**Who needs it and why**
- A rental firm hires out facade-cleaning equipment by the day. Its customers need to wash high walls without scaffolding or rope access.
- It wants a hose-fed hexacopter that carries a high-pressure jet to the wall. Pump and water stay on the ground.
- Crews change daily, handle it roughly and load it wet.

**Washing**
- Water at 280 bar; the hose ends in an M22 x 1.5 nut with a 14 mm spigot.
- 15 kg of filled hose hangs from the aircraft.
- Jet recoil up to 120 N, start-up surge included.
- The water can be shut off by hand at the aircraft.
- The pilot sees the jet and can hold a distance from the wall.

**Flying**
- At least 10 minutes' hover with the full hose load.
- Thrust at least 1.8 times the loaded weight.
- 51.8 V supply, to suit the firm's chargers.

**Size and mass**
- At most 25 kg ready to fly, without hose.
- At most 2.7 m wide in flight.
- Stowed in a van within 1.3 m wide, 1.6 m long and 0.7 m high, with no loose parts.

**Hard use**
- IP65; sun, dust and spray.
- Level landings at twice its own weight.
- After a knock, one damaged rotor support can be changed without dismantling the others.

**Making and cost**
- 120 a year.
- Works cost under 9,000 US dollars.
- The maker is a small drone builder with a machine shop. It doesn't cut carbon fibre, and can pay for only a few simple moulds.

# The design

## What the hose and the jet ask

At the limits, 25 kg of aircraft and 15 kg of hose weigh 392 N, or 65 N a rotor. A thrust of 1.8 times that is 706 N.

A 1.2 mm nozzle at 280 bar throws water at √(2 × 28 MPa / 1,000 kg/m³) = 237 m/s. Through 1.13 mm² that gives 63 N of steady recoil, so 120 N leaves room for the surge. To hold 120 N the aircraft leans by 17 degrees (120/392).

The hose enters under the middle, 32 mm behind the centre, where 147 N pitches it by less than 5 N m in level flight.

## Propellers that fit the width and the battery

I take 762 mm propellers on a radius of 825 mm. The tips pass 63 mm apart, and the aircraft is 2,412 mm wide.

Hovering with all the hose should draw about 93 A. From a 22 Ah pack, 80% used, that is 22 × 0.8 × 60 / 93 = 11 minutes. Propellers of 610 mm need about a quarter more power for the same lift, and would leave 9 minutes. Filling the 2.7 m allows about 860 mm, but lengthens every arm by some 95 mm for time that the brief doesn't ask for.

Each rotor should lift 135 N at 4,000 rpm for some 5 N m, 810 N in all. The direct-drive motor gives 3.2 N m lasting and 6 N m peak; loaded hovering needs about 2.4. At 100 rpm a volt, 6 N m takes 63 A, within the 80 A controller. A reducer would add wear and gain nothing.

## Arms without carbon fibre

The arm tubes are 40 mm outside, in phenolic laminate; inside they measure 35 mm up to the fold and 37 mm beyond it. Aluminium of the same section would be far stiffer, but adds 1.2 kg over 3.7 m of tube, and a knock can leave it bent with a tilted rotor. Phenolic also insulates the leads inside.

The side arms are worst. At the outer root clamp, 135 N × 683 mm = 92 N m. With a 1.5 mm wall, less the screw holes, the section modulus would be 1,455 mm³ and the stress 63 MPa against roughly 100. A bonded insert backs the wall there. Still, 1.6 is a thin margin for a laminate that water weakens, when a broken arm drops the aircraft. So the inner tubes have a 2.5 mm wall: 2,240 mm³ and 41 MPa, for 0.3 kg more. That leaves out the notch effect of the key holes, fatigue and the loss of strength in the wet: these have to be worked out, and a soaked arm loaded to failure, before the wall is settled.

The price is flex: with 7 GPa and the thicker inner tubes, 65 N lifts the motor by about 20 mm. The flight control must be tuned to that.

Two clamps hold each arm between two 3 mm phenolic plates, 52 mm apart. Key screws pass through plates, clamps, tube and inserts. Four braces tie the side arms to their neighbours against the rotors' 6 N m of drag torque.

## A fold with no loose parts

Pull-off arms would leave loose parts and open plugs in the wet. These arms fold sideways by 120 degrees on a pin, 477 mm out, with the blades laid back along them.

Straightened, two aluminium sockets butt face to face, and a fluted collar screws over both on M50 x 1.5. The fold sees 135 N × 0.343 m = 46 N m. Close lands about 20 mm apart on each socket take it as a couple of 2.3 kN, so bending doesn't rest on how hard somebody tightens the collar. It is hard anodised, and a stop ring keeps it on the arm.

## Motor pods that shed heat and water

Each milled 6061 pod clamps the tube, carries the motor on its roof and houses the controller. The controller is bonded to a finned lid below, which a gasket seals. Two 12 x 24 x 6 bearings carry the shaft, 17 mm apart. The upper one stays clear of its housing shoulder, so the shaft screw doesn't load the balls.

Die-cast pods would need a costly tool for 720 a year; milling needs only fixtures.

## A lance that doesn't buckle

From its front support the lance reaches 700 mm to the nozzle. A welded 316 liner, 8 mm outside and 6 inside, carries the water. At 280 bar its bore sees 28 × (16 + 9)/(16 − 9) = 100 MPa, about half of 316's yield.

Alone, as a cantilever, the liner would buckle near 133 N, too close to 120. A bonded 20 x 17 mm phenolic tube doubles that to about 266 N. The lance is fixed: a tilting mount would add mass, cost and a moving high-pressure joint.

A milled 316 block takes the hose load and turns the water forward. A bought quarter-turn valve follows it.

## Skids built to be unbolted

Bent 6061-T4 legs, 20 x 17 mm, stand on skids 568 mm apart. A 2 g landing at 25 kg puts 123 N on each. At the leg socket, 123 N × 180 mm = 22 N m, or 59 MPa on 375 mm³, where 6061-T4 yields at 110 or more. Printed PA12 joints hold the slanted tubes, and cross bolts let one leg be changed; a welded frame would be scrapped whole. Crossbars and rails carry the battery tray between the legs.

## What 120 a year pays for

Tubes are sawn and most drilled in jigs, plates routed, and most metal fittings turned or milled from 6061. The shells are 1.5 mm ASA formed over plugs, with 4 degrees of draft. Printing suits the odd-angled joints, lamp hoods and sensor box. Mould money goes to the PA6-GF30 blades, 720 of each hand, and the foam skid sleeves. Stators, magnet rings, bearings, controllers, battery, electronics, camera, range sensor and water couplings are bought.

## Leads through a moving arm

A pair of power cores and a signal pair run inside each arm in a 10 mm sleeve. An open coil in the inner tube holds 44 mm to spare for the 36 mm that folding draws. In the pod, a turn of slack lets the lid down 35 mm with its plugs still in.

Six 60 A fuses keep a short in one arm from stopping the other rotors. Full thrust draws some 342 A, above the lasting ratings of the 250 A main fuse and the motors, so it is for seconds only.

## Order of assembly and repair

Saddles, posts and board go on the lower plate, then the belly shell, then the landing gear, built on the bench with its sockets loose. The upper plate closes the frame. Finished arms slide in from outside and are keyed. Electronics, braces, canopy, propellers and battery follow.

To change an arm, take off the canopy and the flight controller's deck, unplug the arm, free its brace clamp, slacken four cap screws, remove two key screws and slide it out.

## Check against the brief

**Size:** met. It is 2.41 m wide in flight, and stows in about 1.10 x 1.38 x 0.60 m with nothing loose.

**Mass:** missed by about 0.5 kg. The budget is 21.3 kg, but with the metal hinges and pods and the thick inner tubes the pieces add up to 24.7. The leads add some 0.8, more than half of it in the arms, which makes 25.5. Where half a kilogram and a margin can come off has to be worked out; the model doesn't have it yet.

**Thrust and hover:** to be tested. The estimates are 810/392 = 2.1 times the loaded weight, and 11 minutes; at 25.5 kg they are 810/397 = 2.0, and still 11.

**Water:** at 280 bar the liner holds by calculation and the lowest-rated bought parts are good for 300; the start-up surge has yet to be measured, and if it passes 300 the coupler and nozzle need a higher rating; each welded lance is to be proof-tested at 420. The M22 inlet and hand valve are met.

**Recoil and hose:** the lance holds 120 N by calculation, with its support taken as rigid; the printed joints that carry this and the hose's 147 N are to be tested.

**Landings:** the legs hold by calculation; the printed joints and phenolic plate are to be tested.

**Supply:** 51.8 V is met.

**Sealing and weather:** IP65 is to be tested on the whole aircraft, and so is the phenolic's ageing in sun and wet.

**Sight and distance:** camera and range sensor are fitted; the view of the jet and holding distance are to be tested.

**Repair:** met; each arm comes out alone.

**Volume and cost:** the processes suit 120 a year. Cost isn't worked out, and must be summed against the 9,000 dollars before release, with quotes for the three moulds; stock tube, printed joints and milled pods serve it.

**Weak spots still open:** the arms flex, and the tuning for that has to be proved in flight. The jet dips as the aircraft leans, by 9 degrees at 63 N; the buyer must be asked whether that will do, or the lance needs a tilting mount after all. The nozzle ends 235 mm behind the foremost blade tips; reaching them would cut the buckling load to about 150 N. As the blades would meet the wall first, the flight control halts the approach by the range sensor, at a gap still to be found by tests in gusts, in spray and before window panes, which may fool the sensor. Whether the jet still cleans from there is to be tested too. The battery plug is the only hard isolator, and it lies inside the ring of rotors. So a stop receiver with its own remote sits on the distribution board, and cuts the signals to all six speed controllers without the flight controller. If its radio link is lost, it lets them pass. Its 5 V still comes through the flight controller, where a fault could disable or trip it. It needs its own pair from the power module, which the model doesn't have yet. It has yet to be proved not to trip in flight.

No aircraft goes out on hire until the gap for the halt is found, the stop has its own supply and is proved, the weight is down to 25 kg, and the other sums and tests left open here are done and passed.

design.py (build123d, millimetres) builds the pieces and their assembly, and ends with product, the parts list, where each made piece names the folder of its shop programs. Its other words: bodies: what moves as one, the first standing still; joins: how the copies of a body hold; joints: a tree, each at 0 in the pose drawn; stops: copies that meet at the end of a range; couples: gears, screws, belts and cables; cables: drawn only; order: each copy with the way it comes from, and how far; show: about six seconds of the product at work; carries: the load of its use; yearly: how many are made in a year; spec: the ratings, loads, sizes and flows of such a product; drives: what moves each axis; tools: tool points with their payload; balances: it walks, flies, swims or balances; tolerances: datums, sizes and fits that matter, by piece. Part 1 of 4:

FILE: design.py
"""Hose-fed hexacopter for washing facades: six folding arms, a formed canopy, skids and a fixed 280 bar lance.

The nose points to -y. Arm 1 points to +x, the others follow anticlockwise.
"""
import functools
import math

from build123d import *


# ---------------------------------------------------------------- layout
ARMS = 6
ARM_Z = 512                                 # the arms' axes over the floor
MOTOR_R = 825
PROPELLER_D = 762
PROPELLER_ANGLES = (91, -23, 18, 84.5, -15, 22)
SIDE_ARMS, CORNER_ARMS, FRONT_ARMS = (0, 3), (1, 2, 4, 5), (4, 5)
CLEAR = {3: 3.4, 4: 4.5, 5: 5.5, 6: 6.6}    # clearance holes
PITCH = {3: 0.5, 4: 0.7, 5: 0.8, 6: 1.0}
LEAD_IN, PRESS = 0.5, 0.02                  # seats of pins are so much under size

# ---------------------------------------------------------------- centre frame (z from the arms' axes)
PLATE_T, FRAME_H = 3, 26                    # the plates lie at +-FRAME_H
PLATE_TOP = FRAME_H + PLATE_T
PLATE_OUTLINE = [(38, 215), (50, 194), (162, 129), (162, 76), (151, 48)]  # one quarter
HATCH_APOTHEM, FLOOR_WINDOW_D, WINDOW_D, WINDOW_AT = 74, 96, 44, (108, 63)  # the board lifts out through the hatch
ROOT_W, ROOT_T, ROOT_GAP, ROOT_SCREW_Y = 66, 8, 1, 27
ROOT_INNER_R, ROOT_SIDE_R, ROOT_CORNER_R = 95, 142, 178
ROOT_WINDOWS, ROOT_WINDOW_D = ((18.5, -19.5), (-18.5, -19.5)), 9
KEY_HOLE, DRIVER_HOLE = 4.1, 7.5            # for the key screws, which pin each tube to both plates; for a driver
INSERT_L, INSERT_RIM, INSERT_WEB = 12, 1, 7  # bonded into the tube under each clamp; the thin rim leaves the loom its way
POST_X, POST_Y, POST_T, POST_BACK, POST_SCREW_Z, POST_THREAD_L = 156, 105, 8, 151, 9, 8
PILLAR_X, PILLAR_Y = 24, 203
BOARD_APOTHEM, BOARD_T, BOARD_LIFT, BOARD_SCREW = 72, 2, 5, (52, 30)
BOARD_TOP = -FRAME_H + BOARD_LIFT + BOARD_T
XT60_R, XT60_PINS, XT60_H, XT60_PLUG_H, POWER_HOLE = 50, 7.2, 8, 12, 4.5
SIGNAL_R = 64                               # the signal headers
CONTROL_HEADER, AUX_SOCKET = (0, -14), (0, 62)
STOP_RECEIVER = (30, 20, 9)                 # on the control header, under the ribbon
FEED_ANGLE, FEED_R, FEED_PADS, FEED_HOLE = 30, 70, 18, 7.5   # the battery's leads reach the board between arms 1 and 2
DECK_SIZE, DECK_PILLAR = (118, 76), 45
DECK_Z = BOARD_TOP + DECK_PILLAR
LEAD_D, LEAD_BEND, LEAD_HOLE_D = 10, 31, 30
LEAD_R = FEED_R + 2 * LEAD_BEND
MAIN_LEADS = [(LEAD_D, 0, 5.3), (LEAD_D, 0, -5.3), (3, 8, 0)]   # diameter and place in their grommet of plus, minus and the battery's data lead
VENT_Y, VENT_D, DRAIN_Y, DRAIN_D = 116, 12, -120, 8
POWER_AT, RADIO_AT, SATELLITE_AT, SATELLITE_SCREW_X = (-104, 102), (0, 150), (0, -172), 16   # the compass lies far from the battery's leads
COAX_HOLE, COAX_HOLE_D = (50, -166), 10
SENSOR_HOLE_Y, SENSOR_HOLE_D, SENSOR_LEAD_X = -166, 12, 2.5

# ---------------------------------------------------------------- shells: rings of corners from nose to tail, on one side
SHELL_WALL, SHELL_DRAFT, SEAM, SEAL_T = 1.5, 4, 1.4, 1
SEAM_PROFILE = [(-1, 0.4, 7), (0.4, 1.5, 1.7), (1.5, 3.5, 10)]   # the seal's outer lip, web and inner lip: from and to how far inside the rim, and height
FOAM_T, FOAM_LAND = 15.5, 7                 # soft foam between belly and lower plate, squeezed 26%
GROMMET_GRIP, GROMMET_BEAD = 0.5, 1.6
WAIST_X, FLANK_X, CHEEK_R = 161, 171, 208   # the flat walls at the side arms, the posts and the other arms
NOTCH_D, GROMMET_FLANGE = 56, 64
BAND_H = (22, 22, 27, 42, 47, 36, 37, 44, 44, 44, 42, 46, 36, 36)  # how high the canopy's upright band is at each corner
SHOULDER = [(0, -196, 58), (30, -194, 58), (56, -186, 59), (74, -156, 68), (100, -138, 56), (138, -104, 50), (142, -58, 56), (141, -16, 58),
            (146, 40, 62), (156, 75, 62), (151, 138, 60), (70, 186, 65), (50, 214, 62), (0, 220, 62)]
PLATEAU = [(0, -98, 82), (42, -89, 82), (68, -68, 84), (84, -46, 86), (100, -44, 76), (118, -40, 74), (126, -24, 74), (127, 8, 75),
           (129, 48, 77), (134, 80, 77), (128, 136, 76), (68, 180, 79), (44, 192, 80), (0, 195, 80)]
CROWN = [(0, -70), (30, -69), (50, -66), (68, -61), (85, -54), (100, -44), (112, -26), (115, -12), (115, 8), (113, 24), (104, 48), (62, 68), (36, 72), (0, 73)]
CROWN_Y, CROWN_FOOT, CANOPY_H = 98, 82, 88
CORNER_BLENDS = (12, 12, 16, 18, 44, 44, 44)   # round each ring
CANOPY_BLENDS, BELLY_BLENDS = (9, 24, 11, 7, 5), (6, 7)  # across each ring
BOSS_AT, BOSS_D, BOSS_H = (-66, 104), 42, 3  # blank seat for a satellite mast
BELLY_H, BELLY_LIP, CHIN = 42, 8, (42, 39, 24)  # the chin falls back so far at its first three corners

# ---------------------------------------------------------------- arms (x along the arm)
TUBE_D, TUBE_WALL, INNER_WALL, TUBE_START = 40, 1.5, 2.5, 86   # the inner tubes bend most, at their outer clamps
GLUE = 0.1                                  # on the diameter of bonded seats
HINGE_R = 482                               # the faces that butt; the next sizes count from here
SOCKET_D, HEAD_D, FIT = 44, 47, 0.08        # the sockets are so much under the collar's lands, before its coat
COLLAR_COAT_UM, COAT_ROOM = 25, 0.05        # the collar is hard anodised all over; its thread is cut so much over size, and gauges 6H coated
INNER_END, INNER_SEAT, INNER_RIVETS = -81, -35, -69
CAVITY_D, CAVITY_END, INNER_WAY, INNER_WAY_Y, WAY_BREAK = 37, -24, 30, -4.5, 1
OUTER_END, OUTER_SEAT, OUTER_RIVETS, OUTER_WAY = 58, 5, 39, 21
RIVETS, RIVET_HOLE, RIVET_SINK, RIVET_UNDER = 4, 4.1, 7, 0.3   # their heads lie so far under the surface, for the collar to pass
PIN_AT, PIN_D, PIN_L, KNUCKLE_R = (-5.5, 17), 5, 26, 5.5
TONGUE_T, TONGUE_R, FORK_W, FORK_END, FORK_FLOOR = 12, 5, 12.2, -21, 8
FOLD = 120
LOCK_THREAD, LOCK_PITCH, LOCK_PILOT, THREAD_END, RELIEF_D, LAND_X = 50, 1.5, 5, 15, 48, 17.5  # on the outer socket
HEAD_END, LIP_BORE, RECESS_D = -27, 44.15, 50.5  # the collar's lip bears behind the inner socket's head
RECESS, MIDDLE_LAND_END, COLLAR_THREAD = (-24, -6), 4.5, (7.5, 16.5)
RING_X, RING_GROOVE_D, RING_GROOVE_W, RING_CORD = -30, 41.2, 2.4, 1.8  # squeezed 18% under the lip
COLLAR_D, COLLAR_BACK, COLLAR_FRONT, LOCK_TRAVEL = 57, -33, 23, 45
STOP_RING, STOP_GROOVE_W = (46, 43, 1), 1.1  # keeps the loosened collar on the inner socket
STOP_X = COLLAR_BACK - LOCK_TRAVEL - STOP_RING[2]
NOSE_D, NOSE_X, NOSE_GROOVE = 54, 13, (16, 18)
FLUTES, FLUTE_D, FLUTE_DEPTH, FLUTE_END = 32, 10, 0.7, -27
BUNG_R, BUNG_L = 186, 15
LOOM_D, LOOM_R, LOOM_ANGLE = 10, 11, 35     # the arm's leads in their braided sleeve, and where it passes the inserts
ARM_LEADS = [(4.5, 2.25, 0), (4.5, -2.25, 0), (2.5, 0, -3.7)]  # diameter and place in the sleeve of plus, minus and the signal pair
CLIP_R, CLIP_W = 551, 20
BRACE_R, BRACE_W, BRACE_GAP, BRACE_EAR_T, BRACE_ARCH = 280, 26, 4, 5, 23
BRACE_SCREW, BRACE_LUG_Y, BRACE_LUG_R = (9, 28.5), 40, 7
BRACE_D, BRACE_BORE, BRACE_NECK, BRACE_COLLAR, BRACE_SPIGOT, BRACE_TONGUE, BRACE_EYE_D = 16, 13, 15, 5, 18, 5, 4.2
BRACE_SPAN = 2 * (BRACE_R * math.sin(math.pi / ARMS) - BRACE_LUG_Y * math.cos(math.pi / ARMS))

# ---------------------------------------------------------------- pods (from the motor's axis, at the height of the tube's)
POD_R, POD_FRONT, POD_BACK, POD_NECK_W, POD_WALL = 41, 36, -82, 49, 2.2
POD_TOP, POD_BOTTOM, POD_ROOF = 14, -12, 2.5
CLAMP_END, CLAMP_SEAT, CLAMP_D, CLAMP_WAY = -125, -84, 45, 20
EAR_END, EAR_Y, EAR_H, PINCH_X, PINCH_Y, SLIT_W = -96, -34, 7, (-117, -104), -29.5, 1.5
SAW_D, SAW_AT = 50, (-102, -43)             # where the slitting saw stops
LOCATOR_X, TOP_KEY_HOLE = -107, 3.1
RIB_FIRST, RIBS, RIB_GAP, RIB_FLOOR, RIB_ANGLE = -121, 6, 3, 21.3, 50   # grooves in the clamp's four flanks
FIN_PITCH, FIN_GAP, FIN_FIRST, FINS, NECK_FINS, NECK_W = 6.5, 5, -76, 17, 5, 26
GASKET_T, GASKET_GAP = 1, 0.85
LID_H, LID_T, LID_BEVEL, LID_SPOT_D, LID_THREAD_L = 12, 2, 5, 6, 8
LID_SCREWS = [(FIN_FIRST + n * FIN_PITCH, s * y) for n, y in ((1, 20.5), (15, 27.5)) for s in (1, -1)]
HOOD_SCREW, HOOD_WALL, LAMP_WIRE_D = (11, -4), 6, 4
PHASE_AT, PHASE_D = (0, 31), 12
PHASE_LEADS, LAMP_LEADS = [(4, 2.4, 0), (4, -1.2, 2.1), (4, -1.2, -2.1)], [(1.3, 0.7, 0), (1.3, -0.7, 0)]  # diameter and place in their hole
CONTROLLER, CONTROLLER_X, BLOCK_X, BLOCK_Y, BLOCK_TOP = (72, 42, 6), -16, (-32, -18), (-19, 16), 7   # its potted board, and the block with its sockets
PHASE_SOCKET, SUPPLY_SOCKET, LAMP_SOCKET = (-8, 1), (7.5, 0), (-10, -3)   # y and z
PLUG_L, LAMP_PLUG_L, PLUG_NOSE, PLUG_WALL = 12, 6, 5, 1
MOTOR_D, STATOR_D, STATOR_BORE, STATOR_Z, STATOR_H = 89, 81, 46, 21, 20
BASE_D, BASE_T, PILOT_D, MOTOR_PCD, MOTOR_THREAD_L = 86, 2.5, 30, 38, 9
CORE_D, CORE_R, CORE_SPREAD, CORE_FLOOR = 7.5, 17.5, 16, 17.5   # lightening holes in the motor base
SHAFT_D, BEARING_D, BEARING_W, BEARING_Z = 12, 24, 6, (12, 35)  # 6901 bearings
RING_BORE, BELL_D, BELL_Z, BELL_T, BOSS_TOP, SHAFT_HEAD = 85.6, 93, 45, 2, 51, (15, 3)
HUB_T, HUB_R, HUB_PILOT, HUB_POST, HUB_POST_R, HUB_GAP, CAP_T = 7, 15, 10, 9, 4, 9.2, 3
PIVOT_X, BUSH_D, WASHER_T, WASHER_D = 27, 10, 1, 24
ROOT_R, BLADE_T, ROOT_L = 14, 6, 14
BLADE_Z = BOSS_TOP + HUB_T + WASHER_T + BLADE_T / 2
BLADE_L = PROPELLER_D / 2 - PIVOT_X
# from the pivot: station, leading edge, trailing edge, blade angle, thickness, share of the camber
BLADE = [(8, 11, -11, 0, 4.6, 0), (16, 14, -15, 0, 4.8, 0), (26, 18, -25, 4, 5, 0.1), (38, 23, -38, 10, 5, 0.4), (52, 27, -44, 15, 5, 0.7), (76, 28, -44, 16, 4.8, 1),
         (115, 27, -41, 15, 4.4, 1), (170, 24, -35, 12, 4, 1), (230, 19, -29, 10, 3.4, 1), (290, 14, -22, 8, 2.8, 1), (326, 11, -17, 7, 2.4, 1),
         (343, 8, -15, 7, 2.1, 1), (351, 5, -12, 7, 1.9, 1), (BLADE_L, 1, -8, 7, 1.7, 1)]
BLADE_EDGE, CAMBER = 1, 0.045               # of the chord: a rotor lifts 135 N at 4000 rpm with some 5 N m, and six lift twice the weight with the hose

# ---------------------------------------------------------------- landing gear and cradle (over the floor)
LEG_D, LEG_WALL, STRUT_WALL, LEG_BEND = 20, 1.5, 1, 45
SOCKET_X, SOCKET_L, SOCKET_W, SOCKET_DROP, SOCKET_EAR, SOCKET_SCREW = 88, 32, 28, 29, (16, 52), 10
SOCKET_PINCH, SOCKET_SLIT, SOCKET_WINDOW, SOCKET_THREAD_L = (8, 47), 3, (11, 9), 10
SOCKET_BORE, SOCKET_LEAD_IN, SOCKET_STOP, SOCKET_STOP_D = LEG_D + 0.2, 1, 2, 17
KNEE = Vector(153, 128, ARM_Z - PLATE_TOP - SOCKET_DROP)
FOOT = Vector(284, 178, 23)
LEG_UP = (KNEE - FOOT).normalized()
LEG_START = SOCKET_X - SOCKET_L / 2 + SOCKET_STOP + 1   # the socket can slide 1 mm on its leg to meet the plate's holes
SIDE_TUBE_Z, CRADLE_Z = 365, 270
SIDE_TEE, CORNER = (FOOT + LEG_UP * ((z - FOOT.Z) / LEG_UP.Z) for z in (SIDE_TUBE_Z, CRADLE_Z))
SIDE_NORMAL = Vector(LEG_UP.Z, 0, -LEG_UP.X).normalized()   # square to a side frame, outward
END_NORMAL = Vector(0, LEG_UP.Z, -LEG_UP.Y).normalized()    # square to a leg's bend, outward
PRINT_PLAY = 0.3
TEE_D, TEE_L, TEE_REACH, TEE_SEAT, TEE_BOLT, TEE_PAD = 27, 44, 42, 13, 30, 14.5
SKID_L, SLEEVE_D, SLEEVE_L = 670, 46, 146
BAR, BAR_WALL, BAR_SEAT, BAR_SOCKET, BAR_BOLT, BAR_REACH = 16, 1.5, 16, 22, 27, 40
RAIL_X, RAIL_D, RAIL_SEAT, RAIL_BOLT, FOOT_BOLT, FOOT_T, FOOT_PAD = 110, 18, 4, 17, 27, 6, 13
RAIL_HALF = CORNER.Y - BAR / 2
TRAY_T, TRAY_FRONT, TRAY_BACK, TRAY_LIP, TRAY_LIP_W, TRAY_BEND = 3, -20, 126, 20, 150, 4
TRAY_WING, TRAY_BOLTS, STRAP_Y, STRAP_W = (120, -12, 106), (0, 94), 68, 38
TRAY_Z = CRADLE_Z - RAIL_D / 2              # its upper face
BATTERY, PAD_T, DAMPER_T = (180, 140, 142), 5, 3
BUFFER_X, BUFFER_Z, BUFFER_D, BUFFER_T = 65, 12, 10, 5   # on the tray's front lip
TRAY_Y, BATTERY_Y = (TRAY_FRONT + TRAY_BACK) / 2, TRAY_FRONT + BUFFER_T + BATTERY[1] / 2
BATTERY_TOP = TRAY_Z + PAD_T + BATTERY[2]
MAIN_PLUG, MAIN_PLUG_AT, MAIN_NOSE, MAIN_WALL = (44, 24, 26), (15, 345), 16, 4   # on the pack's right side, out of its way, at this y and z
PLUG_SEAL_T, PLUG_SEAL_GAP = 2, 1.6

# ---------------------------------------------------------------- lance and sensors
LANCE_Z, LANCE_D, LANCE_BORE, LANCE_BACK, LANCE_FRONT = 242, 20, 17, -44, -796
G14, G14_PITCH, G14_DRILL, G14_L = 13.157, 1.337, 11.8, 12   # G1/4, ISO 228; studs and ports to ISO 1179
LINER_D, LINER_WALL, LINER_SEAT, SPIGOT_L, WATER_D, TAIL_HEX = 8, 1, 10, 20, 6, 19
EYE_D, EYE_L = 25, 24
ANCHOR_Y, ANCHOR_FACE, ANCHOR_W, ANCHOR_BACK, ANCHOR_DROP, ANCHOR_SCREW_X, ANCHOR_T = 32, 22, 22, 11, 22, 18, 6
VALVE_L, VALVE_BALL, LEVER_L = 42, 17, 56
LANCE_RING = (20.6, 13.7, 2)                # a bonded seal for G1/4 between the lance and the valve
VALVE_Y = ANCHOR_Y - ANCHOR_FACE
TAIL_Y = VALVE_Y - VALVE_L - LANCE_RING[2]
SENSOR_Y, SENSOR_BOX, SENSOR_WALL, SENSOR_POST_X, SCANNER_SCREW = -186, (84, 62, 27), 2.5, 29, 20
SENSOR_POST_D, SENSOR_POST_HOLE = 10, 17
SENSOR_DRAIN, SENSOR_DRAIN_D = (35, 24), 5  # in the floor's corners, clear of the range sensor
SENSOR_Z = -BELLY_H - 0.5 - SENSOR_BOX[2]
ANTENNA_OFFSET, HOLDER_W, HOLDER_H = 20, 13, 14
SMA_D, SMA_PITCH, SMA_L, SMA_GRIP = 6.35, 0.706, 8, 5   # 1/4-36 stud, how far it stands over the holder, and how far it goes into its plug
COAX_PLUG = (12, 11)                        # where the lead leaves that plug: beside the stud, and over the plug's mouth

UP = (Align.CENTER, Align.CENTER, Align.MIN)
DOWN = (Align.CENTER, Align.CENTER, Align.MAX)
X, Y, Z = Vector(1, 0, 0), Vector(0, 1, 0), Vector(0, 0, 1)
BOTH = (1, -1)


# ================================================================ features
def at(point, way=Z):
    """A place whose z points along way."""
    return Plane(origin=point, z_dir=way).location


def four(x, y):
    return [(x, y), (-x, y), (-x, -y), (x, -y)]


def polar(r, degrees):
    return r * math.cos(math.radians(degrees)), r * math.sin(math.radians(degrees))


def rod(start, way, d, length, mode=Mode.ADD):
    with Locations(at(start, way)):
        Cylinder(d / 2, length, align=UP, mode=mode)


def hole(mouth, way, d, depth):
    rod(mouth, way, d, depth, Mode.SUBTRACT)


def cross_hole(middle, way, d, length):
    hole(Vector(middle) - Vector(way) * (length / 2), way, d, length)


def tapped(mouth, way, d, depth):
    """A blind thread, and its core hole three pitches deeper."""
    hole(mouth, way, d, depth)
    hole(mouth, way, d - PITCH[d], depth + 3 * PITCH[d])


def lead_in(mouth, way, d, size=LEAD_IN):
    with Locations(at(mouth, way)):
        Cone(d / 2 + size, d / 2, size, align=UP, mode=Mode.SUBTRACT)


def outline(points, plane=Plane.XY):
    with BuildSketch(plane) as sketch:
        Polygon(*points, align=None)
    return sketch.sketch


def about_z(profile):
    """Half a section, as (diameter, z)."""
    return outline([(d / 2, z) for d, z in profile], Plane.XZ)


def about_x(profile):
    """Half a section, as (diameter, x)."""
    return outline([(x, d / 2) for d, x in profile])


def corners(sketch, *points):
    return [sketch.vertices().sort_by_distance((*p, 0))[0] for p in points]


def turned(profile):
    with BuildPart() as piece:
        revolve(about_z(profile), Axis.Z)
    return piece.part


def ring(d, bore, length):
    return turned([(bore, 0), (d, 0), (d, length), (bore, length)])


def hexagon(across, length, bore):
    with BuildPart() as piece:
        with BuildSketch():
            RegularPolygon(across / 2, 6, major_radius=False)
            Circle(bore / 2, mode=Mode.SUBTRACT)
        extrude(amount=length)
    return piece.part


def tube(d, wall, start, end, holes=()):
    """A sawn tube along x, with cross holes along y."""
    with BuildPart() as piece:
        with BuildSketch(Plane.YZ.offset(start)):
            Circle(d / 2)
            Circle(d / 2 - wall, mode=Mode.SUBTRACT)
        extrude(amount=end - start)
        for x in holes:
            cross_hole((x, 0, 0), Y, CLEAR[4], d)
    return piece.part


# ================================================================ shells
def drawn_in(rim, by):
    """The half outline rim, moved in by that much."""
    loop = [(-rim[1][0], rim[1][1]), *rim, (-rim[-2][0], rim[-2][1])]
    normals = [Vector(a[1] - b[1], b[0] - a[0]).normalized() for a, b in zip(loop, loop[1:])]
    return [Vector(p) + (m + n) * (d / (1 + m.dot(n))) for p, m, n, d in zip(rim, normals, normals[1:], by)]


def cheek_y(x):
    return (CHEEK_R - x * math.cos(math.radians(60))) / math.sin(math.radians(60))


RIM = [(0, -264), (36, -260), (60, -240), (69, -cheek_y(69)), (120, -cheek_y(120)), (FLANK_X, -cheek_y(FLANK_X)), (FLANK_X, -74), (WAIST_X, -46),
       (WAIST_X, 46), (FLANK_X, 74), (FLANK_X, cheek_y(FLANK_X)), (66, cheek_y(66)), (54, 238), (0, 244)]
SLOPE = math.tan(math.radians(SHELL_DRAFT))


def band(heights, further=0):
    return [p + Z * h for p, h in zip(drawn_in(RIM, [abs(h) * SLOPE + further for h in heights]), heights)]


def crown(size, z):
    return [Vector(x * size, CROWN_Y + y * size, z) for x, y in CROWN]


def chin(points):
    return [p + Y * back for p, back in zip(points, CHIN)] + points[len(CHIN):]


CANOPY_RINGS = [band([SEAM / 2] * len(RIM)), band(BAND_H), [Vector(p) for p in SHOULDER], [Vector(p) for p in PLATEAU],
                crown(1, CROWN_FOOT), crown(0.91, CANOPY_H), crown(0.78, CANOPY_H)]
BELLY_RINGS = [band([-SEAM / 2] * len(RIM)), band([-BELLY_LIP] * len(RIM)), chin(band([-BELLY_H] * len(RIM))), chin(band([-BELLY_H] * len(RIM), 10))]


def blended(points, knots, t, reaches):
    """The point at t on the line through points, whose corners are rounded over reaches to each side."""
    slopes = [(b - a) / (v - u) for a, b, u, v in zip(points, points[1:], knots, knots[1:])]
    k = max([0] + [i for i, u in enumerate(knots[:-1]) if u <= t])
    p = points[k] + slopes[k] * (t - knots[k])
    for u, before, after, reach in zip(knots[1:], slopes, slopes[1:], reaches):
        if abs(t - u) < reach:
            p += (after - before) * ((reach - abs(t - u)) ** 2 / (4 * reach))
    return p


def run(steps):
    return [sum(steps[:i]) for i in range(len(steps) + 1)]


def both_sides(half):
    return [Vector(-half[1].X, half[1].Y, half[1].Z), *half, Vector(-half[-2].X, half[-2].Y, half[-2].Z)]


def skin(rings, sections, rounds, blends, wall=0):
    """A smooth body through rings, from the rim to a flat top; with wall, the room inside it."""
    up = run([sum((q - p).length for p, q in zip(a, b)) / len(a) for a, b in zip(rings, rings[1:])])
    rim = both_sides(rings[0])
    along = run([(b - a).length for a, b in zip(rim, rim[1:])])
    stations = [along[1] + (along[-2] - along[1]) * i / 64 for i in range(65)]
    side, step = math.copysign(1, rings[-1][0].Z), 0.01
    columns = [[blended(both_sides(points), along, u + du, [reach] * len(rim)) for points, reach in zip(rings, rounds)]
               for u in stations for du in (0, step, -step)]
    wires = []
    for j in range(sections + 1):
        v, half = up[-1] * j / sections, []
        for column, ahead, behind in zip(columns[::3], columns[1::3], columns[2::3]):
            p = blended(column, up, v, blends)
            rise = blended(column, up, v + step, blends) - p
            p -= (blended(ahead, up, v, blends) - blended(behind, up, v, blends)).cross(rise).normalized() * (wall * side)
            half.append(p + rise * ((rim[0].Z - p.Z) / rise.Z) if j == 0 else p)
        points = half + [Vector(-p.X, p.Y, p.Z) for p in half[-2:0:-1]]
        wires.append(Wire([Edge.make_spline(points, periodic=True, parameters=list(range(len(points) + 1)))]))
    return Solid.make_loft(wires)


def canopy_body(wall=0):
    return skin(CANOPY_RINGS, 48, CORNER_BLENDS, CANOPY_BLENDS, wall)


def belly_body(wall=0):
    return skin(BELLY_RINGS, 20, CORNER_BLENDS[:1] * 4, BELLY_BLENDS, wall)


def formed(outside, room):
    """The wall between two bodies that share the plane of their rims."""
    (outer_rim, *outer), (inner_rim, *inner) = (sorted(b.faces(), key=lambda f: abs(f.center().Z)) for b in (outside, room))
    return Solid(Shell([*outer, *inner, Face(outer_rim.outer_wire(), [inner_rim.outer_wire()])])).fix()


def mast_seat(wall=0):
    return Pos(*BOSS_AT, CANOPY_H - wall - 0.5) * Solid.make_cone(BOSS_D / 2 + 0.5 - 0.4 * wall, BOSS_D / 2 - BOSS_H - 0.4 * wall, BOSS_H + 0.5)


def wall_r(k):
    return WAIST_X if k in SIDE_ARMS else CHEEK_R


def shell_screws(side):
    """Where each screw's head bears on the canopy (1) or the belly (-1), and the wall's normal there."""
    return [(Vector(x, y, side * POST_SCREW_Z), Vector(math.copysign(1, x), 0, side * SLOPE).normalized())
            for x, y in four(FLANK_X - POST_SCREW_Z * SLOPE, POST_Y)]


def open_shell(side):
    for k in range(ARMS):
        cross_hole((*polar(wall_r(k), 60 * k), 0), (*polar(1, 60 * k), 0), NOTCH_D, 16)
    for head, normal in shell_screws(side):
        cross_hole(head, normal, CLEAR[3], 8)


def make_canopy():
    with BuildPart() as canopy:
        add(formed(canopy_body(), canopy_body(SHELL_WALL)))
        add(mast_seat())
        add(mast_seat(SHELL_WALL), mode=Mode.SUBTRACT)
        open_shell(1)
    return canopy.part


def cable_holes():
    """The cable ways that the lower plate and the belly share"""
    with BuildSketch() as holes:
        with Locations((0, SENSOR_HOLE_Y)):
            Circle(SENSOR_HOLE_D / 2)
        with Locations(*[(s * COAX_HOLE[0], COAX_HOLE[1]) for s in BOTH]):
            Circle(COAX_HOLE_D / 2)
    return holes.sketch


def belly_windows():
    with BuildSketch() as windows:
        add(cable_holes())
        with Locations(*four(SOCKET_X, KNEE.Y)):
            RectangleRounded(SOCKET_L + 3, SOCKET_W + 3, 3)
        with Locations(*[(s * SENSOR_POST_X, SENSOR_Y) for s in BOTH]):
            Circle(SENSOR_POST_HOLE / 2)
        for middle, d in ((polar(LEAD_R, FEED_ANGLE), LEAD_HOLE_D), ((0, VENT_Y), VENT_D), ((0, DRAIN_Y), DRAIN_D)):
            with Locations(middle):
                Circle(d / 2)
    return windows.sketch


def make_belly_shell():
    with BuildPart() as belly:
        add(formed(belly_body(), belly_body(SHELL_WALL)))
        extrude(Pos(0, 0, -BELLY_H - 1) * belly_windows(), SHELL_WALL + 2, dir=Z, mode=Mode.SUBTRACT)
        open_shell(-1)
    return belly.part


def make_arm_grommet():
    bore, groove = TUBE_D - 2 * GROMMET_GRIP, NOTCH_D + 2 * GROMMET_GRIP
    return turned([(bore, -7), (GROMMET_FLANGE, -7), (GROMMET_FLANGE, -4.3), (groove, -4.3), (groove, 0.1), (GROMMET_FLANGE, 0.1), (GROMMET_FLANGE - 1, 2.5), (45, 7), (bore, 7)])


def grommet(hole_d, flange_d, bores):
    """Pushed up into a hole in the belly's floor until its bead is through, and slit for its leads; bores are (diameter, x, y)"""
    groove, bead, top = hole_d + GROMMET_GRIP, hole_d + GROMMET_BEAD, SHELL_WALL + 3
    with BuildPart() as piece:
        add(turned([(0, -1.5), (flange_d, -1.5), (flange_d, 0), (groove, 0), (groove, SHELL_WALL), (bead, SHELL_WALL), (hole_d - 1, top), (0, top)]))
        for d, x, y in bores:
            cross_hole((x, y, 0), Z, d, 10)
    return piece.part


def make_lead_grommet():
    return grommet(LEAD_HOLE_D, 35, MAIN_LEADS)


def make_sensor_grommet():
    return grommet(SENSOR_HOLE_D, 16, [(3, s * SENSOR_LEAD_X, 0) for s in BOTH])


def make_coax_grommet():
    return grommet(COAX_HOLE_D, 14, [(2, 0, 0)])


def make_post_grommet():
    return grommet(SENSOR_POST_HOLE, 20, [(SENSOR_POST_D - GROMMET_GRIP, 0, 0)])


def make_vent():
    """Its membrane passes air and no water, so that the barometer reads the air outside"""
    with BuildPart() as vent:
        add(grommet(VENT_D, 18, []))
        rod((0, 0, -1.5), -Z, 16, 3)
        hole((0, 0, -1.5), Z, 7, 10)
        cross_hole((0, 0, -3), X, 1.5, 16)
    return vent.part


def make_drain():
    """A duckbill: it lets water out of the belly and none in"""
    with BuildPart() as drain:
        add(grommet(DRAIN_D, 12, []))
        extrude(outline([(-3, -1.5), (-0.5, -8), (0.5, -8), (3, -1.5)], Plane.XZ), 3.5, both=True)
        hole((0, 0, -1.5), Z, 4, 10)
        with Locations((0, 0, SHELL_WALL)):
            Box(2, 2 * DRAIN_D, 5, align=UP, mode=Mode.SUBTRACT)
    return drain.part


def rim_outline(inset):
    half = drawn_in(RIM, [inset] * len(RIM))
    loop = half + [Vector(-p.X, p.Y) for p in half[-2:0:-1]]
    bends = [(p, (p - a).normalized(), (b - p).normalized()) for a, p, b in zip(loop[-1:] + loop, loop, loop[1:] + loop[:1])]
    arcs = [(p - before * CORNER_BLENDS[0], p + after * CORNER_BLENDS[0], before) for p, before, after in bends if before.get_angle(after) > 1]
    with BuildSketch() as plan:
        with BuildLine():
            for (start, end, way), (onward, _, _) in zip(arcs, arcs[1:] + arcs[:1]):
                TangentArc(start, end, tangent=way)
                Line(end, onward)
        make_face()
    return plan.sketch


def seam_strip(toward):
    """The seam's seal between two arms: an H profile, whose lips grip both rims and keep them in line."""
    with BuildPart() as strip:
        for start, end, height in SEAM_PROFILE:
            with BuildSketch(mode=Mode.PRIVATE) as seam:
                add(rim_outline(start))
                add(rim_outline(end), mode=Mode.SUBTRACT)
                with PolarLocations(WAIST_X, ARMS):     # the outer lip ends at the arm grommets' flanges, the rest in their grooves
                    Rectangle(WAIST_X, (GROMMET_FLANGE - GROMMET_GRIP if start < 0 else NOTCH_D), mode=Mode.SUBTRACT)
            extrude(seam.faces().sort_by_distance(polar(CHEEK_R, toward))[0], height / 2, dir=Z, both=True)
        with Locations(*four(FLANK_X - SHELL_WALL - POST_T / 2, POST_Y)):
            Box(POST_T, POST_T, 2 * FRAME_H, mode=Mode.SUBTRACT)
    return strip.part


def make_nose_seal():
    return seam_strip(-90)


def make_tail_seal():
    return seam_strip(90)


def make_flank_seal():
    return seam_strip(30)


def make_socket_seal():
    with BuildPart() as seal:
        with BuildSketch():
            RectangleRounded(SOCKET_L + 2 * FOAM_LAND, SOCKET_W + 2 * FOAM_LAND, FOAM_LAND)
            Rectangle(SOCKET_L - 1, SOCKET_W - 1, mode=Mode.SUBTRACT)
        extrude(amount=FOAM_T)
    return seal.part


# ================================================================ centre frame
ROOTS = [(k, r) for k in range(ARMS) for r in (ROOT_INNER_R, ROOT_SIDE_R if k in SIDE_ARMS else ROOT_CORNER_R)]
ROOT_SCREWS = [tuple(Vector(r, s * ROOT_SCREW_Y).rotate(Axis.Z, 60 * k))[:2] for k, r in ROOTS for s in BOTH]
KEY_SCREWS = [polar(r, 60 * k) for k, r in ROOTS]
SOCKET_SCREWS = [(x + u, y + v) for x, y in four(SOCKET_X, KNEE.Y) for u, v in four(SOCKET_SCREW, SOCKET_SCREW)]
PILLARS, POSTS, BOARD_SCREWS = four(PILLAR_X, PILLAR_Y), four(POST_X, POST_Y), four(*BOARD_SCREW)
SENSOR_POSTS = [(s * SENSOR_POST_X, SENSOR_Y) for s in BOTH]
SATELLITE_SCREWS = [(SATELLITE_AT[0] + s * SATELLITE_SCREW_X, SATELLITE_AT[1]) for s in BOTH]
BORE = TUBE_D + GLUE


def plate_outline():
    right = [(x, -y) for x, y in PLATE_OUTLINE] + PLATE_OUTLINE[::-1]
    with BuildSketch() as plate:
        Polygon(*right, *[(-x, -y) for x, y in right], align=None)
        fillet(plate.vertices(), 10)
        with Locations(*ROOT_SCREWS):
            Circle(CLEAR[4] / 2, mode=Mode.SUBTRACT)
        with Locations(*KEY_SCREWS):
            Circle(KEY_HOLE / 2, mode=Mode.SUBTRACT)
        with Locations(*PILLARS, *POSTS):
            Circle(CLEAR[3] / 2, mode=Mode.SUBTRACT)
        with Locations(*four(*WINDOW_AT)):
            Circle(WINDOW_D / 2, mode=Mode.SUBTRACT)
    return plate.sketch


def make_lower_plate():
    with BuildPart() as plate:
        with BuildSketch():
            add(plate_outline())
            add(cable_holes(), mode=Mode.SUBTRACT)
            Circle(FLOOR_WINDOW_D / 2, mode=Mode.SUBTRACT)
            with Locations(*SOCKET_SCREWS):
                Circle(CLEAR[4] / 2, mode=Mode.SUBTRACT)
            with Locations(*BOARD_SCREWS, *SENSOR_POSTS):
                Circle(CLEAR[3] / 2, mode=Mode.SUBTRACT)
        extrude(amount=PLATE_T)
    return plate.part


def make_upper_plate():
    with BuildSketch() as hatch:
        RegularPolygon(HATCH_APOTHEM, ARMS, major_radius=False, rotation=30)
        fillet(hatch.vertices(), 8)
    with BuildPart() as plate:
        with BuildSketch():
            add(plate_outline())
            add(hatch.sketch, mode=Mode.SUBTRACT)
            with Locations(*SENSOR_POSTS):
                Circle(DRIVER_HOLE / 2, mode=Mode.SUBTRACT)
            with Locations(*SATELLITE_SCREWS):
                Circle(CLEAR[3] / 2, mode=Mode.SUBTRACT)
            with Locations(*[(s * COAX_HOLE[0], COAX_HOLE[1]) for s in BOTH]):
                Circle(SENSOR_HOLE_D / 2, mode=Mode.SUBTRACT)
        extrude(amount=PLATE_T)
    return plate.part


def make_deck():
    with BuildPart() as deck:
        with BuildSketch():
            RectangleRounded(*DECK_SIZE, 8)
            with Locations(*BOARD_SCREWS):
                Circle(CLEAR[3] / 2, mode=Mode.SUBTRACT)
            with Locations((-42, 0), (42, 0)):
                SlotOverall(34, 14, rotation=90, mode=Mode.SUBTRACT)
        extrude(amount=PLATE_T)
    return deck.part


def root_half(hole_d, key_d):
    """Half a ring clamp under the tube's axis."""
    with BuildPart() as half:
        with BuildSketch(Plane.YZ) as face:
            with Locations((0, -(FRAME_H + ROOT_GAP / 2) / 2)):
                RectangleRounded(ROOT_W, FRAME_H - ROOT_GAP / 2, 2)
            Circle(BORE / 2, mode=Mode.SUBTRACT)
            chamfer(corners(face, (BORE / 2, 0), (-BORE / 2, 0)), 0.8)
            with Locations(*ROOT_WINDOWS):
                Circle(ROOT_WINDOW_D / 2, mode=Mode.SUBTRACT)
        extrude(amount=ROOT_T / 2, both=True)
        for s in BOTH:
            lead_in((s * ROOT_T / 2, 0, 0), -X * s, BORE)
            hole((0, s * ROOT_SCREW_Y, 0), -Z, hole_d, FRAME_H)
        hole((0, 0, 0), -Z, key_d, FRAME_H)
    return half.part


def make_root_saddle():
    return root_half(4, 4)


def make_root_cap():
    return root_half(CLEAR[4], KEY_HOLE)


INSERT_D = TUBE_D - 2 * INNER_WALL - GLUE
INSERT_OUTSIDE = [(INSERT_D - 1, INSERT_L / 2), (INSERT_D, INSERT_L / 2 - 0.5), (INSERT_D, 0.5 - INSERT_L / 2), (INSERT_D - 1, -INSERT_L / 2)]


def insert_windows():
    with BuildSketch() as windows:
        Circle(INSERT_D / 2 - INSERT_RIM)
        Rectangle(INSERT_WEB, TUBE_D, mode=Mode.SUBTRACT)
        fillet(windows.vertices().filter_by(lambda v: abs(v.X) < INSERT_WEB), 4.2)
    return windows.sketch


def make_root_insert():
    """Backs the tube's wall under a clamp. Its web takes the key screw's 850 N, and its glue spreads them into the tube."""
    with BuildPart() as insert:
        revolve(about_x([(0, INSERT_L / 2), *INSERT_OUTSIDE, (0, -INSERT_L / 2)]), Axis.X)
        extrude(Plane.YZ * insert_windows(), INSERT_L, both=True, mode=Mode.SUBTRACT)
        cross_hole((0, 0, 0), Z, KEY_HOLE, TUBE_D)
    return insert.part


def make_shell_post():
    face = FLANK_X - SHELL_WALL * math.hypot(1, SLOPE) - POST_X
    with BuildPart() as post:
        extrude(outline([(POST_BACK - POST_X, -FRAME_H), (face - FRAME_H * SLOPE, -FRAME_H), (face, 0), (face - FRAME_H * SLOPE, FRAME_H),
                         (POST_BACK - POST_X, FRAME_H)], Plane.XZ), POST_T / 2, both=True)
        for side in BOTH:
            tapped((0, 0, side * FRAME_H), -Z * side, 3, POST_THREAD_L)
            head, normal = shell_screws(side)[0]
            hole(head - Vector(POST_X, POST_Y), -normal, 3, 24)
    return post.part


def make_pillar(length):
    with BuildPart() as pillar:
        with BuildSketch():
            RegularPolygon(2.75, 6, major_radius=False)
        extrude(amount=length)
        hole((0, 0, 0), Z, 3, 10)
        hole((0, 0, length), -Z, 3, 10)
    return pillar.part


def make_distribution_board():
    with BuildPart() as board:
        with BuildSketch():
            RegularPolygon(BOARD_APOTHEM, ARMS, major_radius=False, rotation=30)
            with Locations(*BOARD_SCREWS):
                Circle(1.6, mode=Mode.SUBTRACT)
            with PolarLocations(XT60_R, ARMS), GridLocations(0, XT60_PINS, 1, 2):
                Circle(POWER_HOLE / 2, mode=Mode.SUBTRACT)
            with PolarLocations(FEED_R, 1, FEED_ANGLE), GridLocations(0, FEED_PADS, 1, 2):
                Circle(FEED_HOLE / 2, mode=Mode.SUBTRACT)
            with Locations(AUX_SOCKET), GridLocations(5, 0, 2, 1):
                Circle(0.9, mode=Mode.SUBTRACT)
        extrude(amount=BOARD_T)
    return board.part


XT60 = [(-4, 8), (-4, -5.5), (-1.5, -8), (1.5, -8), (4, -5.5), (4, 8)]


def xt60(height):
    """The D-shaped body of an XT60 connector, its poles along y."""
    with BuildPart() as body:
        extrude(outline(XT60), height, dir=Z)
    return body.part


def make_motor_socket():
    with BuildPart() as socket:
        add(xt60(XT60_H))
        for s in BOTH:
            hole((0, s * XT60_PINS / 2, XT60_H), -Z, 3.5, 6)
            rod((0, s * XT60_PINS / 2, 0), -Z, POWER_HOLE - 0.2, BOARD_T + 1)
    return socket.part


def make_motor_plug():
    with BuildPart() as plug:
        add(xt60(XT60_PLUG_H))
        for s in BOTH:
            rod((0, s * XT60_PINS / 2, 0), -Z, 3.53, 6)
    return plug.part


def case(length, width, height, r=4):
    with BuildPart() as unit:
        with BuildSketch():
            RectangleRounded(length, width, r)
        extrude(amount=height)
        chamfer(unit.edges().group_by(Axis.Z)[-1], 1)
    return unit.part


def make_flight_controller():
    with BuildPart() as unit:
        add(case(48, 72, 20))
        with Locations((0, 36, 8), (0, -36, 8)):       # rows of keyed sockets
            Box(38, 6, 8, mode=Mode.SUBTRACT)
    return unit.part


def make_power_module():
    return case(54, 40, 15)


def make_radio():
    with BuildPart() as unit:
        add(case(70, 52, 16))
        with Locations((0, 0, 16)), GridLocations(6, 0, 9, 1):  # cooling ribs
            Box(3, 40, 5, mode=Mode.SUBTRACT)
    return unit.part


def make_satellite_receiver():
    with BuildPart() as unit:
        revolve(about_z([(0, 0), (60, 0), (60, 10), (54, 15), (0, 16)]), Axis.Z)
        for s in BOTH:                                  # its two screws set the compass's heading
            hole((s * SATELLITE_SCREW_X, 0, 0), Z, 3, 6)
    return unit.part


def make_sensor_box():
    length, width, height = SENSOR_BOX
    with BuildPart() as box:
        with BuildSketch():
            RectangleRounded(length, width, 10)
        extrude(amount=height)
        with BuildSketch(Plane.XY.offset(SENSOR_WALL)):
            RectangleRounded(length - 2 * SENSOR_WALL, width - 2 * SENSOR_WALL, 10 - SENSOR_WALL)
        extrude(amount=height, mode=Mode.SUBTRACT)
        for s in BOTH:
            rod((s * SENSOR_POST_X, 0, 0), Z, SENSOR_POST_D, -PLATE_TOP - SENSOR_Z)
            hole((s * SENSOR_POST_X, 0, -PLATE_TOP - SENSOR_Z), -Z, 2.3, 12)
        for x, y in four(SCANNER_SCREW, SCANNER_SCREW):
            hole((x, y, 0), Z, CLEAR[3], SENSOR_WALL)
        for x, y in four(*SENSOR_DRAIN):
            hole((x, y, 0), Z, SENSOR_DRAIN_D, SENSOR_WALL)
        hole((0, SENSOR_HOLE_Y - SENSOR_Y, 0), Z, 9, SENSOR_WALL)
        hole((0, -width / 2, SENSOR_WALL + 11), Y, 15, SENSOR_WALL)
    return box.part


def make_camera():
    with BuildPart() as camera:
        with Locations((0, 12, 0)):
            Box(26, 24, 22)
        rod((0, 0, 0), -Y, 14, 5)
        hole((0, -5, 0), Y, 10, 0.8)
    return camera.part


def make_scanner_base():
    with BuildPart() as base:
        add(turned([(0, 0), (78, 0), (78, -8), (76, -9), (0, -9)]))
        for x, y in four(SCANNER_SCREW, SCANNER_SCREW):
            hole((x, y, 0), -Z, 3, 7)
    return base.part


def make_scanner_window():
    with BuildPart() as window:
        add(turned([(0, -9), (74, -9), (72, -35), (0, -35)]))
        fillet(window.edges().filter_by(GeomType.CIRCLE).sort_by(Axis.Z)[0], 4)
    return window.part


# ================================================================ arms
RIVET_WAYS = [Y.rotate(Axis.X, 360 / RIVETS * i) for i in range(RIVETS)]


def rivet_holes(x, sunk=False):
    """Drilled in one jig with the tube's other holes. The rivets swell to fill them, which sets the motor upright while the glue cures."""
    for way in RIVET_WAYS:
        hole((x, 0, 0), way, RIVET_HOLE, SOCKET_D)
        if sunk:
            lead_in(X * x + way * (SOCKET_D / 2), -way, RIVET_HOLE, (RIVET_SINK - RIVET_HOLE) / 2)


def make_rivet(wall):
    """As set in a tube of that wall, from its head down."""
    head, grip = RIVET_SINK - 2 * RIVET_UNDER, (SOCKET_D - TUBE_D) / 2 + wall - 0.08
    return turned([(0, -0.5), (2, -0.5), (2, 0), (head, 0), (RIVET_HOLE, (RIVET_HOLE - head) / 2), (RIVET_HOLE, -grip), (5.5, -grip), (5.5, -grip - 1),
                   (3, -grip - 2), (0, -grip - 2)])


def inner_tube(clamp_r):
    with BuildPart() as piece:
        add(tube(TUBE_D, INNER_WALL, TUBE_START, HINGE_R + INNER_SEAT))
        rivet_holes(HINGE_R + INNER_RIVETS)
        for x in (ROOT_INNER_R, clamp_r):
            cross_hole((x, 0, 0), Z, KEY_HOLE, TUBE_D)
    return piece.part


def make_side_arm_tube():
    return inner_tube(ROOT_SIDE_R)


def make_corner_arm_tube():
    return inner_tube(ROOT_CORNER_R)


def plug(d, length, leads):
    """Closes a bore along z round its leads: (diameter, x, y)."""
    with BuildPart() as piece:
        Cylinder(d / 2, length, align=UP)
        for lead_d, x, y in leads:
            hole((x, y, 0), Z, lead_d, length)
    return piece.part


def tube_bung(wall, loom_at):
    """Backer rod of 50, slit for the loom and drawn as it sits, squeezed 30% in the inner tube and 26% in the outer. Glue-lined shrink tube closes the loom's sleeve here"""
    return plug(TUBE_D - 2 * wall + 0.4, BUNG_L, [(LOOM_D, *loom_at)])


def make_root_bung():
    return tube_bung(INNER_WALL, polar(LOOM_R, LOOM_ANGLE))


def make_pod_bung():
    return tube_bung(TUBE_WALL, (0, 0))


def make_outer_tube():
    locator = MOTOR_R - HINGE_R + LOCATOR_X
    with BuildPart() as piece:
        add(tube(TUBE_D, TUBE_WALL, OUTER_SEAT, MOTOR_R - HINGE_R + CLAMP_SEAT))
        rivet_holes(OUTER_RIVETS)
        hole((locator, 0, 0), Y, KEY_HOLE, TUBE_D)
        hole((locator, 0, 0), Z, TOP_KEY_HOLE, TUBE_D)
    return piece.part


SPIGOT = HEAD_D - FIT                       # of both sockets, in the collar's middle land
INNER_SHANK = [(SOCKET_D - 1, INNER_END), (SOCKET_D, INNER_END + 0.5), (SOCKET_D, HEAD_END)]
INNER_HEAD = [(SPIGOT - 1, 0), (SPIGOT, -0.5), (SPIGOT, HEAD_END)]
INNER_INSIDE = [(BORE + 1, INNER_END), (BORE, INNER_END + 0.5), (BORE, INNER_SEAT), (CAVITY_D, INNER_SEAT)]


def knuckle_relief():
    """What the outer socket sweeps as it folds; its straight flank is the stop."""
    pin, face, side = Vector(PIN_AT), Vector(polar(1, FOLD + 90)), Vector(polar(1, FOLD))
    touch = pin + side * KNUCKLE_R
    foot = touch + face * 13
    with BuildSketch() as relief:
        with BuildLine():
            CenterArc(pin, KNUCKLE_R, 0, FOLD)
            Polyline(touch, foot, foot + side * 20, (8, (foot + side * 20).Y), (8, pin.Y), (0, pin.Y))
        make_face()
        fillet(corners(relief, (foot.X, foot.Y)), 4.2)
    return relief.sketch


def make_inner_socket():
    with BuildPart() as socket:
        revolve(about_x([*INNER_SHANK, *INNER_HEAD[::-1], (0, 0), (0, CAVITY_END), (CAVITY_D, CAVITY_END), *INNER_INSIDE[::-1]]), Axis.X)
        for x, d, width in ((RING_X - RING_GROOVE_W / 2, RING_GROOVE_D, RING_GROOVE_W), (STOP_X, STOP_RING[1], STOP_GROOVE_W)):
            with Locations(at((x, 0, 0), X)):
                add(ring(HEAD_D, d, width), mode=Mode.SUBTRACT)
        hole((0, INNER_WAY_Y, 0), -X, INNER_WAY, 1 - CAVITY_END)   # the loom's way
        lead_in((0, INNER_WAY_Y, 0), -X, INNER_WAY, WAY_BREAK)
        extrude(knuckle_relief(), HEAD_D / 2, both=True, mode=Mode.SUBTRACT)
        with BuildSketch(Plane.XZ.offset(-FORK_FLOOR)):
            SlotOverall(-2 * FORK_END, FORK_W)
        extrude(amount=-HEAD_D / 2, mode=Mode.SUBTRACT)
        cross_hole((*PIN_AT, 0), Z, PIN_D - PRESS, HEAD_D)
        rivet_holes(INNER_RIVETS, sunk=True)
    return socket.part


LAND_D = RECESS_D - FIT
OUTER_NOSE = [(SPIGOT - 1, 0), (SPIGOT, 0.5), (SPIGOT, LOCK_PILOT), (LOCK_THREAD, LOCK_PILOT + LOCK_PITCH), (LOCK_THREAD, THREAD_END),
              (RELIEF_D, THREAD_END), (RELIEF_D, LAND_X), (LOCK_THREAD, LAND_X), (LAND_D, LAND_X + 0.5)]
OUTER_SHANK = [(SOCKET_D - 1, OUTER_END), (SOCKET_D, OUTER_END - 0.5), (SOCKET_D, COLLAR_FRONT + 1), (LAND_D - 2, COLLAR_FRONT + 1), (LAND_D, COLLAR_FRONT)]
OUTER_INSIDE = [(BORE + 1, OUTER_END), (BORE, OUTER_END - 0.5), (BORE, OUTER_SEAT)]
OUTER_THROAT = [(OUTER_WAY + 2 * WAY_BREAK, OUTER_SEAT), (OUTER_WAY, OUTER_SEAT - WAY_BREAK), (OUTER_WAY, WAY_BREAK), (OUTER_WAY + 2 * WAY_BREAK, 0)]


def make_outer_socket():
    with BuildPart() as socket:
        revolve(about_x([*OUTER_NOSE, *OUTER_SHANK[::-1], *OUTER_INSIDE, *OUTER_THROAT]), Axis.X)
        with BuildSketch():                             # the tongue
            with Locations(PIN_AT):
                Circle(TONGUE_R)
                Rectangle(-PIN_AT[0], 2 * TONGUE_R, align=(Align.MIN, Align.CENTER))
                Circle(PIN_D / 2, mode=Mode.SUBTRACT)
        extrude(amount=TONGUE_T / 2, both=True)
        rivet_holes(OUTER_RIVETS, sunk=True)
    return socket.part

def make_hinge_pin():
    """A coiled spring pin, drawn as it sits. It stays in the fork and is tight in the tongue's eye: 3 N m of friction hold the folded arm"""
    d = PIN_D + PRESS
    return turned([(3, 0), (d - 0.6, 0), (d, 1), (d, PIN_L - 1), (d - 0.6, PIN_L), (3, PIN_L)])


COLLAR_BEAD = [(COLLAR_D - 1, COLLAR_BACK), (COLLAR_D + 2, COLLAR_BACK + 1.5), (COLLAR_D + 2, COLLAR_BACK + 3)]
COLLAR_BARREL = [(COLLAR_D, COLLAR_BACK + 4), (COLLAR_D, NOSE_X - 3), (NOSE_D, NOSE_X), (NOSE_D, COLLAR_FRONT - 0.5), (NOSE_D - 1, COLLAR_FRONT)]
COLLAR_CORE = LOCK_THREAD - 1.6
COLLAR_MOUTH = [(RECESS_D + 0.6, COLLAR_FRONT), (RECESS_D, COLLAR_FRONT - 0.3), (RECESS_D, COLLAR_THREAD[1])]
COLLAR_LAND = [(COLLAR_CORE, MIDDLE_LAND_END), (HEAD_D, MIDDLE_LAND_END - 0.7), (HEAD_D, HEAD_END)]
COLLAR_LIP = [(LIP_BORE + 0.8, HEAD_END), (LIP_BORE, HEAD_END - 0.4), (LIP_BORE, COLLAR_BACK)]
FLUTE_R = COLLAR_D / 2 - FLUTE_DEPTH + FLUTE_D / 2


def make_lock_collar():
    """A fluted union nut, captive on the inner socket, that draws the two faces together on five turns of M50 x 1.5.

    It is also a splint: its close lands, 20 mm apart on each socket, take the arm's 46 N m as couples of 2.3 kN whatever the preload.
    The O-ring under its lip drags with 1 N m, four times what a hand-tight thread of this pitch turns back with.
    """
    thread = [(LOCK_THREAD, COLLAR_THREAD[1]), (LOCK_THREAD, MIDDLE_LAND_END)]
    with BuildPart() as collar:
        revolve(about_x(COLLAR_BEAD + COLLAR_BARREL + COLLAR_MOUTH + thread + COLLAR_LAND + COLLAR_LIP), Axis.X)
        for start, end in (RECESS, (MIDDLE_LAND_END, COLLAR_THREAD[0])):
            hole((start, 0, 0), X, RECESS_D, end - start)
        with Locations(at((NOSE_GROOVE[0], 0, 0), X)):
            add(ring(COLLAR_D, NOSE_D - 1, NOSE_GROOVE[1] - NOSE_GROOVE[0]), mode=Mode.SUBTRACT)
        with BuildSketch(Plane.YZ.offset(FLUTE_END)):
            with PolarLocations(FLUTE_R, FLUTES):
                Circle(FLUTE_D / 2)
        extrude(amount=COLLAR_FRONT - FLUTE_END, mode=Mode.SUBTRACT)
    return collar.part


def make_hose_clip():
    with BuildPart() as clip:
        with BuildSketch(Plane.YZ):
            Circle(SOCKET_D / 2 + 0.3)
        extrude(amount=CLIP_W / 2, both=True)
        with BuildSketch(Plane.YZ):
            with Locations((0, -26)):
                Rectangle(6, 12)
            with Locations((0, -37)):
                Circle(8)
                Circle(5, mode=Mode.SUBTRACT)
            with Locations((8, -37)):
                Rectangle(10, 7, mode=Mode.SUBTRACT)
        extrude(amount=5, both=True)
        cross_hole((0, 0, 0), X, TUBE_D + PRINT_PLAY, CLIP_W)
    return clip.part


BRACE_EAR_TOP = BRACE_GAP / 2 + BRACE_EAR_T
BRACE_LUGS = [(0, s * BRACE_LUG_Y) for s in BOTH]


def brace_section():
    with BuildSketch() as section:
        Circle(BRACE_ARCH)
        Rectangle(2 * (BRACE_LUG_Y + BRACE_LUG_R + 1), 2 * BRACE_EAR_TOP)
        fillet(corners(section, (BRACE_ARCH, BRACE_EAR_TOP), (-BRACE_ARCH, BRACE_EAR_TOP)), 5.2)
        Circle(TUBE_D / 2, mode=Mode.SUBTRACT)
        with Locations((0, BRACE_GAP / 2)):
            Rectangle(200, 60, align=(Align.CENTER, Align.MAX), mode=Mode.SUBTRACT)
    return section.sketch


def brace_plan(lugs):
    edge = BRACE_SCREW[1] + 4.5
    with BuildSketch() as plan:
        Rectangle(BRACE_W, 2 * edge)
        if lugs:
            SlotCenterToCenter(2 * BRACE_LUG_Y, 2 * BRACE_LUG_R, rotation=90)
            fillet(corners(plan, *four(BRACE_LUG_R, edge)), 3.2)
        fillet(corners(plan, *four(BRACE_W / 2, edge)), 2)
        SlotOverall(30, 8, rotation=90, mode=Mode.SUBTRACT)   # leaves two bands over the tube
    return plan.sketch


def brace_half(screw_d, lugs):
    with BuildPart() as half:
        extrude(Plane.YZ * brace_section(), BRACE_W / 2, both=True)
        extrude(brace_plan(lugs), BRACE_ARCH + 1, mode=Mode.INTERSECT)
        for x, y in four(*BRACE_SCREW):
            hole((x, y, 0), Z, screw_d, BRACE_EAR_TOP)
        for x, y in lugs:
            hole((x, y, 0), Z, 4, BRACE_EAR_TOP)
    return half.part


def make_brace_saddle():
    return brace_half(3, BRACE_LUGS)


def make_brace_cap():
    return brace_half(CLEAR[3], [])


BRACE_SHOULDER = BRACE_NECK + BRACE_COLLAR
BRACE_END = [(10, -6), (12, -5), (12, BRACE_NECK - 2), (BRACE_D, BRACE_NECK), (BRACE_D, BRACE_SHOULDER), (BRACE_BORE - GLUE, BRACE_SHOULDER),
             (BRACE_BORE - GLUE, BRACE_SHOULDER + BRACE_SPIGOT - 0.5), (BRACE_BORE - GLUE - 1, BRACE_SHOULDER + BRACE_SPIGOT)]


def make_brace_end():
    with BuildPart() as end:
        revolve(about_x([(0, BRACE_END[0][1]), *BRACE_END, (0, BRACE_END[-1][1])]), Axis.X)
        for s in BOTH:
            with Locations((BRACE_NECK - 2, 0, s * (BRACE_TONGUE / 2 + 5))):
                Box(30, 20, 10, align=(Align.MAX, Align.CENTER, Align.CENTER), mode=Mode.SUBTRACT)
        cross_hole((0, 0, 0), Z, BRACE_EYE_D, BRACE_D)
    return end.part


def make_brace_tube():
    return tube(BRACE_D, (BRACE_D - BRACE_BORE) / 2, BRACE_SHOULDER, BRACE_SPAN - BRACE_SHOULDER)


def make_antenna_holder():
    with BuildPart() as holder:
        with BuildSketch():
            with Locations((0, ANTENNA_OFFSET / 2 - 0.5)):
                RectangleRounded(HOLDER_W, ANTENNA_OFFSET + 15, 5)
        extrude(amount=-HOLDER_H)
        hole((0, 0, 0), -Z, CLEAR[4], HOLDER_H)
        hole((0, 0, -HOLDER_H), Z, 8.5, HOLDER_H - 4)
        hole((0, ANTENNA_OFFSET, 0), -Z, 6.5, HOLDER_H)   # 1/4-36 bulkhead stud of an SMA antenna
    return holder.part


def make_antenna():
    with BuildPart() as antenna:
        add(turned([(0, HOLDER_H + SMA_L), (SMA_D, HOLDER_H + SMA_L), (SMA_D, 0), (13, 0), (13, -24), (10, -98), (0, -98)]))
        fillet(antenna.edges().filter_by(GeomType.CIRCLE).sort_by(Axis.Z)[0], 4)
    return antenna.part


def make_antenna_nut():
    return hexagon(8, 2, SMA_D)


def make_coax_plug():
    """A right-angle SMA plug, its lead toward +x."""
    reach, height = COAX_PLUG
    with BuildPart() as plug:
        add(hexagon(8, SMA_GRIP + 2, SMA_D))
        rod((0, 0, SMA_GRIP), Z, 7, height + 3 - SMA_GRIP)
        rod((0, 0, height), X, 4, reach)
    return plug.part


# ================================================================ pods
MOTOR_SCREWS = [polar(MOTOR_PCD / 2, 45 + 90 * i) for i in range(4)]
POD_CEILING = POD_TOP - POD_ROOF
LID_Z = POD_BOTTOM - GASKET_GAP


@functools.cache
def pod_outline():
    corner = Vector(POD_BACK, POD_NECK_W / 2)
    touch = tangent(corner, POD_R)
    front = math.sqrt(POD_R ** 2 - POD_FRONT ** 2)
    with BuildSketch() as plan:
        with BuildLine():
            Polyline((POD_BACK, 0), corner, touch)
            RadiusArc(touch, (POD_FRONT, front), POD_R)
            Line((POD_FRONT, front), (POD_FRONT, 0))
            mirror(about=Plane.XZ)
        make_face()
    return plan.sketch
